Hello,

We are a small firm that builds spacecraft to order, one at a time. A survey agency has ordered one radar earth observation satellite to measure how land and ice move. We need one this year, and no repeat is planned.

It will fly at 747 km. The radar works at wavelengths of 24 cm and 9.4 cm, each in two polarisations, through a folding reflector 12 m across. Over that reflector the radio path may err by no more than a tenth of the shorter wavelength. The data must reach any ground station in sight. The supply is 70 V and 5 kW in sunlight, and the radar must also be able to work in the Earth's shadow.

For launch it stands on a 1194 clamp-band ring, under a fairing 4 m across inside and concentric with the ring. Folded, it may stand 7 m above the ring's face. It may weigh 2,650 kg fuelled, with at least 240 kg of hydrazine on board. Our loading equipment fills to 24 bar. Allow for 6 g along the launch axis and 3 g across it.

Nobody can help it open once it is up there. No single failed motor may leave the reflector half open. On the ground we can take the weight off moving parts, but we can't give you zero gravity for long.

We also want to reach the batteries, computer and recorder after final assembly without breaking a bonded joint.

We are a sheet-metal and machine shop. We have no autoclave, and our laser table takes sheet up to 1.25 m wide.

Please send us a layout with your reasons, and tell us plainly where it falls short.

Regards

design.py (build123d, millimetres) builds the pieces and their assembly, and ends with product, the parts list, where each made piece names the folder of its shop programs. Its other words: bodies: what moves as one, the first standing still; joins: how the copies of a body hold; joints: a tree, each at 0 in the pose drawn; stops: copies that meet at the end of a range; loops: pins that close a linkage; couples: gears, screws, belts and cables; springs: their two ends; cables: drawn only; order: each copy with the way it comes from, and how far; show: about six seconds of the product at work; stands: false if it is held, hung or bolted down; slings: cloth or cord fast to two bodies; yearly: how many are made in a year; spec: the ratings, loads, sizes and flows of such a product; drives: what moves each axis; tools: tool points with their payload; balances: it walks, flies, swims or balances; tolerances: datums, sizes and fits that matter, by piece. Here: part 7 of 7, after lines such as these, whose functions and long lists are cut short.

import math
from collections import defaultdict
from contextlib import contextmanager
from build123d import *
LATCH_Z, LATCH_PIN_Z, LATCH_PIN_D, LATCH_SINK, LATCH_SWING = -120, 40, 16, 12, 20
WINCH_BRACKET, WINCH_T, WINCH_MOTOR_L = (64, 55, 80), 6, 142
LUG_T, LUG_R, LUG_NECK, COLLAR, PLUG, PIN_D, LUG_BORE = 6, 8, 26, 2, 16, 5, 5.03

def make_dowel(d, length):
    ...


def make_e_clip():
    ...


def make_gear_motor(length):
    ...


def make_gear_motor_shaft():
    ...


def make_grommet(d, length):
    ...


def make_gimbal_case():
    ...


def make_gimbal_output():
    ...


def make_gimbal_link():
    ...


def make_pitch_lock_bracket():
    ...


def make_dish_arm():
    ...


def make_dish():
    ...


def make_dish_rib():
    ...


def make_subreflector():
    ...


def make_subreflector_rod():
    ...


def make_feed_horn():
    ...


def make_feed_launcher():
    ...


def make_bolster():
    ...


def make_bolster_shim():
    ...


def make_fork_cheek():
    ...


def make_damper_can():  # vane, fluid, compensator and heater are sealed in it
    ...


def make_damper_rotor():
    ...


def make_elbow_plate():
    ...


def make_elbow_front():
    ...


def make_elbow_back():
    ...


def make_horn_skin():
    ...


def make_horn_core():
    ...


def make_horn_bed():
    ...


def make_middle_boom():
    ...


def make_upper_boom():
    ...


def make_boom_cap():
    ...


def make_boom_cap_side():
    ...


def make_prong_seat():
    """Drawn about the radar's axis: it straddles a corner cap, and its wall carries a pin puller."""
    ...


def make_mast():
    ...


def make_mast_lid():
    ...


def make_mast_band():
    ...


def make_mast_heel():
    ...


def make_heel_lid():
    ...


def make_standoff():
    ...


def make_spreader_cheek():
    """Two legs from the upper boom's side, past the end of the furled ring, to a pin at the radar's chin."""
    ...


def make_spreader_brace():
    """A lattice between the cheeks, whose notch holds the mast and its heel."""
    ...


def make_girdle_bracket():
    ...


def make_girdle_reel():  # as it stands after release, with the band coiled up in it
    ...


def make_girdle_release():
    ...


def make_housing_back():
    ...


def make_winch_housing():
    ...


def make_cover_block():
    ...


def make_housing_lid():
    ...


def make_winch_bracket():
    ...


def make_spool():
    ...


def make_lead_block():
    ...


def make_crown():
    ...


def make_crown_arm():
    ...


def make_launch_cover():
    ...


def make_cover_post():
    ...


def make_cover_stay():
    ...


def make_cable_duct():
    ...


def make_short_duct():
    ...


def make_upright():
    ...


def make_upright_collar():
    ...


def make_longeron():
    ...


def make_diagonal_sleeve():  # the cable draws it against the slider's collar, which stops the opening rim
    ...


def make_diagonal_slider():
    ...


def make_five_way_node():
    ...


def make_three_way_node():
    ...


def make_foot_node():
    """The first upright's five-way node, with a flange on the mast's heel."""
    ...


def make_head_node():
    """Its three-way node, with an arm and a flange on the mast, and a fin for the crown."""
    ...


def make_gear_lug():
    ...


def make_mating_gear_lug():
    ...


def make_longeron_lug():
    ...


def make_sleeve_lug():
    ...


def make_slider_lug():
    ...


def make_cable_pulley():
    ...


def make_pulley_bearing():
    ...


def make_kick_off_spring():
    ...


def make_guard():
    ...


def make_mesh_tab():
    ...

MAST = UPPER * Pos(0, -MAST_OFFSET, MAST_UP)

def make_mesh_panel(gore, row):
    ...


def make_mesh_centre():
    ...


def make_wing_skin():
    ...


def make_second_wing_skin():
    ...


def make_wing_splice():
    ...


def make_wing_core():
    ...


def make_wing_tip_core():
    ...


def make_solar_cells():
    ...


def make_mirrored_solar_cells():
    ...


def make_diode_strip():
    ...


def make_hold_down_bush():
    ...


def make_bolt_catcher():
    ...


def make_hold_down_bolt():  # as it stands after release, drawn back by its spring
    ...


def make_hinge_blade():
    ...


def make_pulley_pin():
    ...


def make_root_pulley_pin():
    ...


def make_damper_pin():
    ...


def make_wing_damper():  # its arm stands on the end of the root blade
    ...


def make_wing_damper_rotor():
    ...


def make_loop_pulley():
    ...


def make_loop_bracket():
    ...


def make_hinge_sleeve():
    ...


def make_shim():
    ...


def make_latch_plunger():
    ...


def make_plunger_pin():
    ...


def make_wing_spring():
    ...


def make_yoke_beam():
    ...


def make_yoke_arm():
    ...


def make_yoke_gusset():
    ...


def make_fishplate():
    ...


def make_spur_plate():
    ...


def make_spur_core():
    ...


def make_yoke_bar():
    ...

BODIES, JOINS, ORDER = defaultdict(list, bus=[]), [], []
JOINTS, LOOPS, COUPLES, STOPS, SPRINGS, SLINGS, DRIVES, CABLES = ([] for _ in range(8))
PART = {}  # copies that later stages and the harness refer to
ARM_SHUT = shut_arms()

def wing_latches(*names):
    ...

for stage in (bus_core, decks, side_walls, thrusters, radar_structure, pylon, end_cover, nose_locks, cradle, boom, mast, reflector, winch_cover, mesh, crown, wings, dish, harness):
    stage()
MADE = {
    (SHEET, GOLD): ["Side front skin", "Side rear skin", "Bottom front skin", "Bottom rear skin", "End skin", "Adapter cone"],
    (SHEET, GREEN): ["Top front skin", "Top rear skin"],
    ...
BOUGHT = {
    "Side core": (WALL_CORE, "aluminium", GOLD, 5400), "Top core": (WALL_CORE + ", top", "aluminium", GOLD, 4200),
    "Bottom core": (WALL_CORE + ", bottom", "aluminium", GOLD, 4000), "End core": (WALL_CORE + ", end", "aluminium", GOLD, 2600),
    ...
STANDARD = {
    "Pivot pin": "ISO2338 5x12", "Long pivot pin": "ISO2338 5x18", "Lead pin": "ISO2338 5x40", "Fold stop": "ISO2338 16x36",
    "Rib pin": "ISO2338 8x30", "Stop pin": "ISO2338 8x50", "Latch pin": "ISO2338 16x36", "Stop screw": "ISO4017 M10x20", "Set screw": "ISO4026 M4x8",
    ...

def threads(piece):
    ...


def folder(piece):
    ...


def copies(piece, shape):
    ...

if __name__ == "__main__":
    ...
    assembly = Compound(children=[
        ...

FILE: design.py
        *copies("Prong seat", make_prong_seat()),  # Prong seat
        *copies("Elbow plate", make_elbow_plate()),  # Elbow plate
        *copies("Horn bed", make_horn_bed()),  # Horn bed
        *copies("Elbow front", make_elbow_front()),  # Elbow front
        *copies("Horn core", make_horn_core()),  # Horn core
        *copies("Horn skin", make_horn_skin()),  # Horn skin
        *copies("Elbow back", make_elbow_back()),  # Elbow back
        *copies("Damper can", make_damper_can()),  # Damper can
        *copies("Damper rotor", make_damper_rotor()),  # Damper rotor
        *copies("Fold stop", make_dowel(LATCH_PIN_D, 36)),  # Fold stop
        *copies("Middle boom", make_middle_boom()),  # Middle boom
        *copies("Fork cheek", make_fork_cheek()),  # Fork cheek
        *copies("Cover post", make_cover_post()),  # Cover post
        *copies("Cover stay", make_cover_stay()),  # Cover stay
        *copies("Launch cover", make_launch_cover()),  # Launch cover
        *copies("Short duct", make_short_duct()),  # Short duct
        *copies("Upper boom", make_upper_boom()),  # Upper boom
        *copies("Boom cap side", make_boom_cap_side()),  # Boom cap side
        *copies("Boom cap", make_boom_cap()),  # Boom cap
        *copies("Mast", make_mast()),  # Mast
        *copies("Mast band", make_mast_band()),  # Mast band
        *copies("Mast heel", make_mast_heel()),  # Mast heel
        *copies("Heel lid", make_heel_lid()),  # Heel lid
        *copies("Cable duct", make_cable_duct()),  # Cable duct
        *copies("Lead block", make_lead_block()),  # Lead block
        *copies("Lead pin", make_dowel(PIN_D, 40)),  # Lead pin
        *copies("Cable pulley", make_cable_pulley()),  # Cable pulley
        *copies("Pulley bearing", make_pulley_bearing()),  # Pulley bearing
        *copies("Winch bracket", make_winch_bracket()),  # Winch bracket
        *copies("Winch motor", make_gear_motor(WINCH_MOTOR_L)),  # Winch motor
        *copies("Winch motor shaft", make_gear_motor_shaft()),  # Winch motor shaft
        *copies("Spool", make_spool()),  # Spool
        *copies("Housing back", make_housing_back()),  # Housing back
        *copies("Housing lid", make_housing_lid()),  # Housing lid
        *copies("Bolster", make_bolster()),  # Bolster
        *copies("Bolster shim", make_bolster_shim()),  # Bolster shim
        *copies("Mast lid", make_mast_lid()),  # Mast lid
        *copies("Standoff", make_standoff()),  # Standoff
        *copies("Spreader brace", make_spreader_brace()),  # Spreader brace
        *copies("Spreader cheek", make_spreader_cheek()),  # Spreader cheek
        *copies("Girdle bracket", make_girdle_bracket()),  # Girdle bracket
        *copies("Girdle reel", make_girdle_reel()),  # Girdle reel
        *copies("Girdle release", make_girdle_release()),  # Girdle release
        *copies("Upright", make_upright()),  # Upright
        *copies("Upright collar", make_upright_collar()),  # Upright collar
        *copies("Head node", make_head_node()),  # Head node
        *copies("Foot node", make_foot_node()),  # Foot node
        *copies("Guard", make_guard()),  # Guard
        *copies("Longeron", make_longeron()),  # Longeron
        *copies("Longeron lug", make_longeron_lug()),  # Longeron lug
        *copies("Mating gear lug", make_mating_gear_lug()),  # Mating gear lug
        *copies("Diagonal sleeve", make_diagonal_sleeve()),  # Diagonal sleeve
        *copies("Sleeve lug", make_sleeve_lug()),  # Sleeve lug
        *copies("Diagonal slider", make_diagonal_slider()),  # Diagonal slider
        *copies("Slider lug", make_slider_lug()),  # Slider lug
        *copies("Gear lug", make_gear_lug()),  # Gear lug
        *copies("Kick-off spring", make_kick_off_spring()),  # Kick-off spring
        *copies("Long pivot pin", make_dowel(PIN_D, 18)),  # Long pivot pin
        *copies("Pivot pin", make_dowel(PIN_D, 12)),  # Pivot pin
        *copies("Three-way node", make_three_way_node()),  # Three-way node
        *copies("Five-way node", make_five_way_node()),  # Five-way node
        *copies("Winch housing", make_winch_housing()),  # Winch housing
        *copies("Cover block", make_cover_block()),  # Cover block
        *copies("Mesh tab", make_mesh_tab()),  # Mesh tab
        *copies("Mesh panel A1", make_mesh_panel(0, 0)),  # Mesh panel A1
        *copies("Mesh panel A2", make_mesh_panel(0, 1)),  # Mesh panel A2
        *copies("Mesh panel B1", make_mesh_panel(1, 0)),  # Mesh panel B1
        *copies("Mesh panel B2", make_mesh_panel(1, 1)),  # Mesh panel B2
        *copies("Mesh panel C1", make_mesh_panel(2, 0)),  # Mesh panel C1
        *copies("Mesh panel C2", make_mesh_panel(2, 1)),  # Mesh panel C2
        *copies("Mesh panel D1", make_mesh_panel(3, 0)),  # Mesh panel D1
        *copies("Mesh panel D2", make_mesh_panel(3, 1)),  # Mesh panel D2
        *copies("Mesh panel E1", make_mesh_panel(4, 0)),  # Mesh panel E1
        *copies("Mesh panel E2", make_mesh_panel(4, 1)),  # Mesh panel E2
        *copies("Mesh panel F1", make_mesh_panel(5, 0)),  # Mesh panel F1
        *copies("Mesh panel F2", make_mesh_panel(5, 1)),  # Mesh panel F2
        *copies("Mesh panel G1", make_mesh_panel(6, 0)),  # Mesh panel G1
        *copies("Mesh panel G2", make_mesh_panel(6, 1)),  # Mesh panel G2
        *copies("Mesh panel H1", make_mesh_panel(7, 0)),  # Mesh panel H1
        *copies("Mesh panel H2", make_mesh_panel(7, 1)),  # Mesh panel H2
        *copies("Mesh panel I1", make_mesh_panel(8, 0)),  # Mesh panel I1
        *copies("Mesh panel I2", make_mesh_panel(8, 1)),  # Mesh panel I2
        *copies("Mesh panel J1", make_mesh_panel(9, 0)),  # Mesh panel J1
        *copies("Mesh panel J2", make_mesh_panel(9, 1)),  # Mesh panel J2
        *copies("Mesh panel K1", make_mesh_panel(10, 0)),  # Mesh panel K1
        *copies("Mesh panel K2", make_mesh_panel(10, 1)),  # Mesh panel K2
        *copies("Mesh panel L1", make_mesh_panel(11, 0)),  # Mesh panel L1
        *copies("Mesh panel L2", make_mesh_panel(11, 1)),  # Mesh panel L2
        *copies("Mesh panel M1", make_mesh_panel(12, 0)),  # Mesh panel M1
        *copies("Mesh panel M2", make_mesh_panel(12, 1)),  # Mesh panel M2
        *copies("Mesh panel N1", make_mesh_panel(13, 0)),  # Mesh panel N1
        *copies("Mesh panel N2", make_mesh_panel(13, 1)),  # Mesh panel N2
        *copies("Mesh panel O1", make_mesh_panel(14, 0)),  # Mesh panel O1
        *copies("Mesh panel O2", make_mesh_panel(14, 1)),  # Mesh panel O2
        *copies("Mesh panel P1", make_mesh_panel(15, 0)),  # Mesh panel P1
        *copies("Mesh panel P2", make_mesh_panel(15, 1)),  # Mesh panel P2
        *copies("Mesh panel A3", make_mesh_panel(0, 2)),  # Mesh panel A3
        *copies("Mesh panel A4", make_mesh_panel(0, 3)),  # Mesh panel A4
        *copies("Mesh panel C3", make_mesh_panel(2, 2)),  # Mesh panel C3
        *copies("Mesh panel C4", make_mesh_panel(2, 3)),  # Mesh panel C4
        *copies("Mesh panel E3", make_mesh_panel(4, 2)),  # Mesh panel E3
        *copies("Mesh panel E4", make_mesh_panel(4, 3)),  # Mesh panel E4
        *copies("Mesh panel G3", make_mesh_panel(6, 2)),  # Mesh panel G3
        *copies("Mesh panel G4", make_mesh_panel(6, 3)),  # Mesh panel G4
        *copies("Mesh panel I3", make_mesh_panel(8, 2)),  # Mesh panel I3
        *copies("Mesh panel I4", make_mesh_panel(8, 3)),  # Mesh panel I4
        *copies("Mesh panel K3", make_mesh_panel(10, 2)),  # Mesh panel K3
        *copies("Mesh panel K4", make_mesh_panel(10, 3)),  # Mesh panel K4
        *copies("Mesh panel M3", make_mesh_panel(12, 2)),  # Mesh panel M3
        *copies("Mesh panel M4", make_mesh_panel(12, 3)),  # Mesh panel M4
        *copies("Mesh panel O3", make_mesh_panel(14, 2)),  # Mesh panel O3
        *copies("Mesh panel O4", make_mesh_panel(14, 3)),  # Mesh panel O4
        *copies("Mesh panel Q3", make_mesh_panel(16, 2)),  # Mesh panel Q3
        *copies("Mesh panel Q4", make_mesh_panel(16, 3)),  # Mesh panel Q4
        *copies("Mesh centre", make_mesh_centre()),  # Mesh centre
        *copies("Crown arm", make_crown_arm()),  # Crown arm
        *copies("Crown", make_crown()),  # Crown
        *copies("Wing spring", make_wing_spring()),  # Wing spring
        *copies("Hinge sleeve", make_hinge_sleeve()),  # Hinge sleeve
        *copies("Yoke gusset", make_yoke_gusset()),  # Yoke gusset
        *copies("Yoke arm", make_yoke_arm()),  # Yoke arm
        *copies("Yoke beam", make_yoke_beam()),  # Yoke beam
        *copies("Fishplate", make_fishplate()),  # Fishplate
        *copies("Spur plate", make_spur_plate()),  # Spur plate
        *copies("Spur core", make_spur_core()),  # Spur core
        *copies("Hinge blade", make_hinge_blade()),  # Hinge blade
        *copies("Yoke bar", make_yoke_bar()),  # Yoke bar
        *copies("Damper pin", make_damper_pin()),  # Damper pin
        *copies("Shim", make_shim()),  # Shim
        *copies("E-clip", make_e_clip()),  # E-clip
        *copies("Root pulley pin", make_root_pulley_pin()),  # Root pulley pin
        *copies("Wing damper", make_wing_damper()),  # Wing damper
        *copies("Wing damper rotor", make_wing_damper_rotor()),  # Wing damper rotor
        *copies("Latch plunger", make_latch_plunger()),  # Latch plunger
        *copies("Plunger pin", make_plunger_pin()),  # Plunger pin
        *copies("Wing core", make_wing_core()),  # Wing core
        *copies("Loop bracket", make_loop_bracket()),  # Loop bracket
        *copies("Loop pulley", make_loop_pulley()),  # Loop pulley
        *copies("Wing splice", make_wing_splice()),  # Wing splice
        *copies("Wing skin", make_wing_skin()),  # Wing skin
        *copies("Second wing skin", make_second_wing_skin()),  # Second wing skin
        *copies("Diode strip", make_diode_strip()),  # Diode strip
        *copies("Solar cells", make_solar_cells()),  # Solar cells
        *copies("Hold-down bush", make_hold_down_bush()),  # Hold-down bush
        *copies("Pulley pin", make_pulley_pin()),  # Pulley pin
        *copies("Mirrored solar cells", make_mirrored_solar_cells()),  # Mirrored solar cells
        *copies("Wing tip core", make_wing_tip_core()),  # Wing tip core
        *copies("Bolt catcher", make_bolt_catcher()),  # Bolt catcher
        *copies("Hold-down bolt", make_hold_down_bolt()),  # Hold-down bolt
        *copies("Gimbal case", make_gimbal_case()),  # Gimbal case
        *copies("Gimbal output", make_gimbal_output()),  # Gimbal output
        *copies("Gimbal link", make_gimbal_link()),  # Gimbal link
        *copies("Pitch lock bracket", make_pitch_lock_bracket()),  # Pitch lock bracket
        *copies("Dish arm", make_dish_arm()),  # Dish arm
        *copies("Dish", make_dish()),  # Dish
        *copies("Dish rib", make_dish_rib()),  # Dish rib
        *copies("Feed horn", make_feed_horn()),  # Feed horn
        *copies("Subreflector rod", make_subreflector_rod()),  # Subreflector rod
        *copies("Subreflector", make_subreflector()),  # Subreflector
        *copies("Feed launcher", make_feed_launcher()),  # Feed launcher
        *copies("Grommet 12x4", make_grommet(12, 4)),  # Grommet 12x4
        *copies("Grommet 8x12", make_grommet(8, 12)),  # Grommet 8x12
        *copies("Grommet 8x30", make_grommet(8, 30)),  # Grommet 8x30
        *copies("Grommet 6x6", make_grommet(6, 6)),  # Grommet 6x6
        *copies("Grommet 14x30", make_grommet(14, 30)),  # Grommet 14x30
        *copies("Grommet 30x6", make_grommet(30, 6)),  # Grommet 30x6
        *copies("Grommet 24x30", make_grommet(24, 30)),  # Grommet 24x30
        *copies("Grommet 24x6", make_grommet(24, 6)),  # Grommet 24x6
        *copies("Grommet 24x16", make_grommet(24, 16)),  # Grommet 24x16
        *copies("Grommet 19x6", make_grommet(19, 6)),  # Grommet 19x6
    ])

LATCHES = {**{f"boom latch {k}": LATCH_SWING for k in (1, 2, 3, 4)}, **wing_latches("right wing", "left wing")}
BENT = {"boom 1": 50, "boom 2": 15, "boom 3": 15, "boom 4": 20}
STOWED = {"right wing yoke": 90, "left wing yoke": 90, **{f"{name} cradle arm": round(swing) for name, swing in zip(("upper", "lower"), ARM_SHUT)}}
TRACKING = {"right wing drive": -60, "left wing drive": 60, "dish roll": 40, "dish pitch": 30}
WHEELS = {f"wheel {k}": 360 for k in (1, 2, 3, 4)}


def home(*poses):
    return {joint: 0 for pose in poses for joint in pose}


product = {
    "name": "Radar earth observation satellite",
    "yearly": 1,
    "pieces": {
        **{piece: {"folder": folder(piece), "material": material, "finish": finish} for (material, finish), pieces in MADE.items() for piece in pieces},
        **{piece: {"bought": name, "material": material, "finish": finish, "grams": grams, "threads": threads(piece)} for piece, (name, material, finish, grams) in BOUGHT.items()},
        **{piece: {"bought": name} for piece, name in STANDARD.items()},
    },
    "bodies": BODIES,
    "joins": JOINS,
    "joints": JOINTS,
    "stops": STOPS,
    "loops": LOOPS,
    "couples": COUPLES,
    "springs": SPRINGS,
    "slings": SLINGS,
    "drives": DRIVES,
    "tools": [{"on": PART["mast"], "at": list(MAST.position), "payload_kg": 0}],
    # Rails. 70 V, 70 A: the wings, through slip rings and regulator, and four battery modules; through the regulator's fuses it feeds
    #        the radars, the recorder, the transmitters, the power board, and the heaters of tank, lines and thruster blocks.
    #        28 V, 3 x 10 A: one of the power board's converters for each drive board (9 A at peak) and the firing board (8 A).
    #        28 V, 5 x 3 A: its other converters, for the computer and the four deck units.
    # Drive board 1 (right) and 2 (left), each: two reaction wheels and a wing motor (three-phase, each limited to 2.5 A by a shunt), their Hall sensors,
    #        the wing's absolute encoder, one dish stepper (1 A) with its angle sensor, two outputs for the three torque rods, and a chopper that
    #        puts the brake resistor across the rail from 31 V on (96 W, against 88 W from both wheels).
    # Firing board: four latch motors and two winch motors (2 A), and 47 of its 48 outputs: fifteen release nuts, eleven pin pullers, four damper heaters,
    #        the tank valve's two coils and fifteen thruster valves; its inputs are the hinges' potentiometers and latch switches, through the boom harness.
    # Stop: the safing plug and two arming transistors side by side cut all of the firing board's drives; a motor stops at its latch switch or its driver's current limit.
    # Radars: each L-band module has a channel of a radar board and each S-band module one of an S-band unit; boards and units have lines to computer and recorder.
    # Release: dish and wings; cradle and mast locks, then hinge 4; hinge 3; horn locks, then hinge 2; root locks, then hinge 1; last the girdles.
    "cables": CABLES,
    "order": ORDER,
    "tolerances": {"together": [["Radar frame", "Pylon rib"]]},  # the rib pins' holes
    "show": [
        {"move": {"reflector": 55, **LATCHES, **home(BENT)}, "seconds": 1},
        {"move": {**BENT, **STOWED}, "seconds": 1.2},
        {"move": {**BENT, **home(STOWED)}, "seconds": 1},
        {"move": home(BENT), "seconds": 1.2},
        {"move": {"reflector": 0, **home(LATCHES, BENT)}, "seconds": 1.2},
        {"move": {**TRACKING, **WHEELS, **home(BENT)}, "seconds": 1},
        {"move": home(TRACKING, BENT), "seconds": 0.8},
    ],
    "stands": False,
    "balances": True,  # it flies, weightless
    "spec": {"grams": 2115000, "volts": 70, "watts": 5000, "loads": [{"in": "Tank half-1", "bar": 24}]},  # 2380 kg at launch, less 265 kg of hydrazine
}
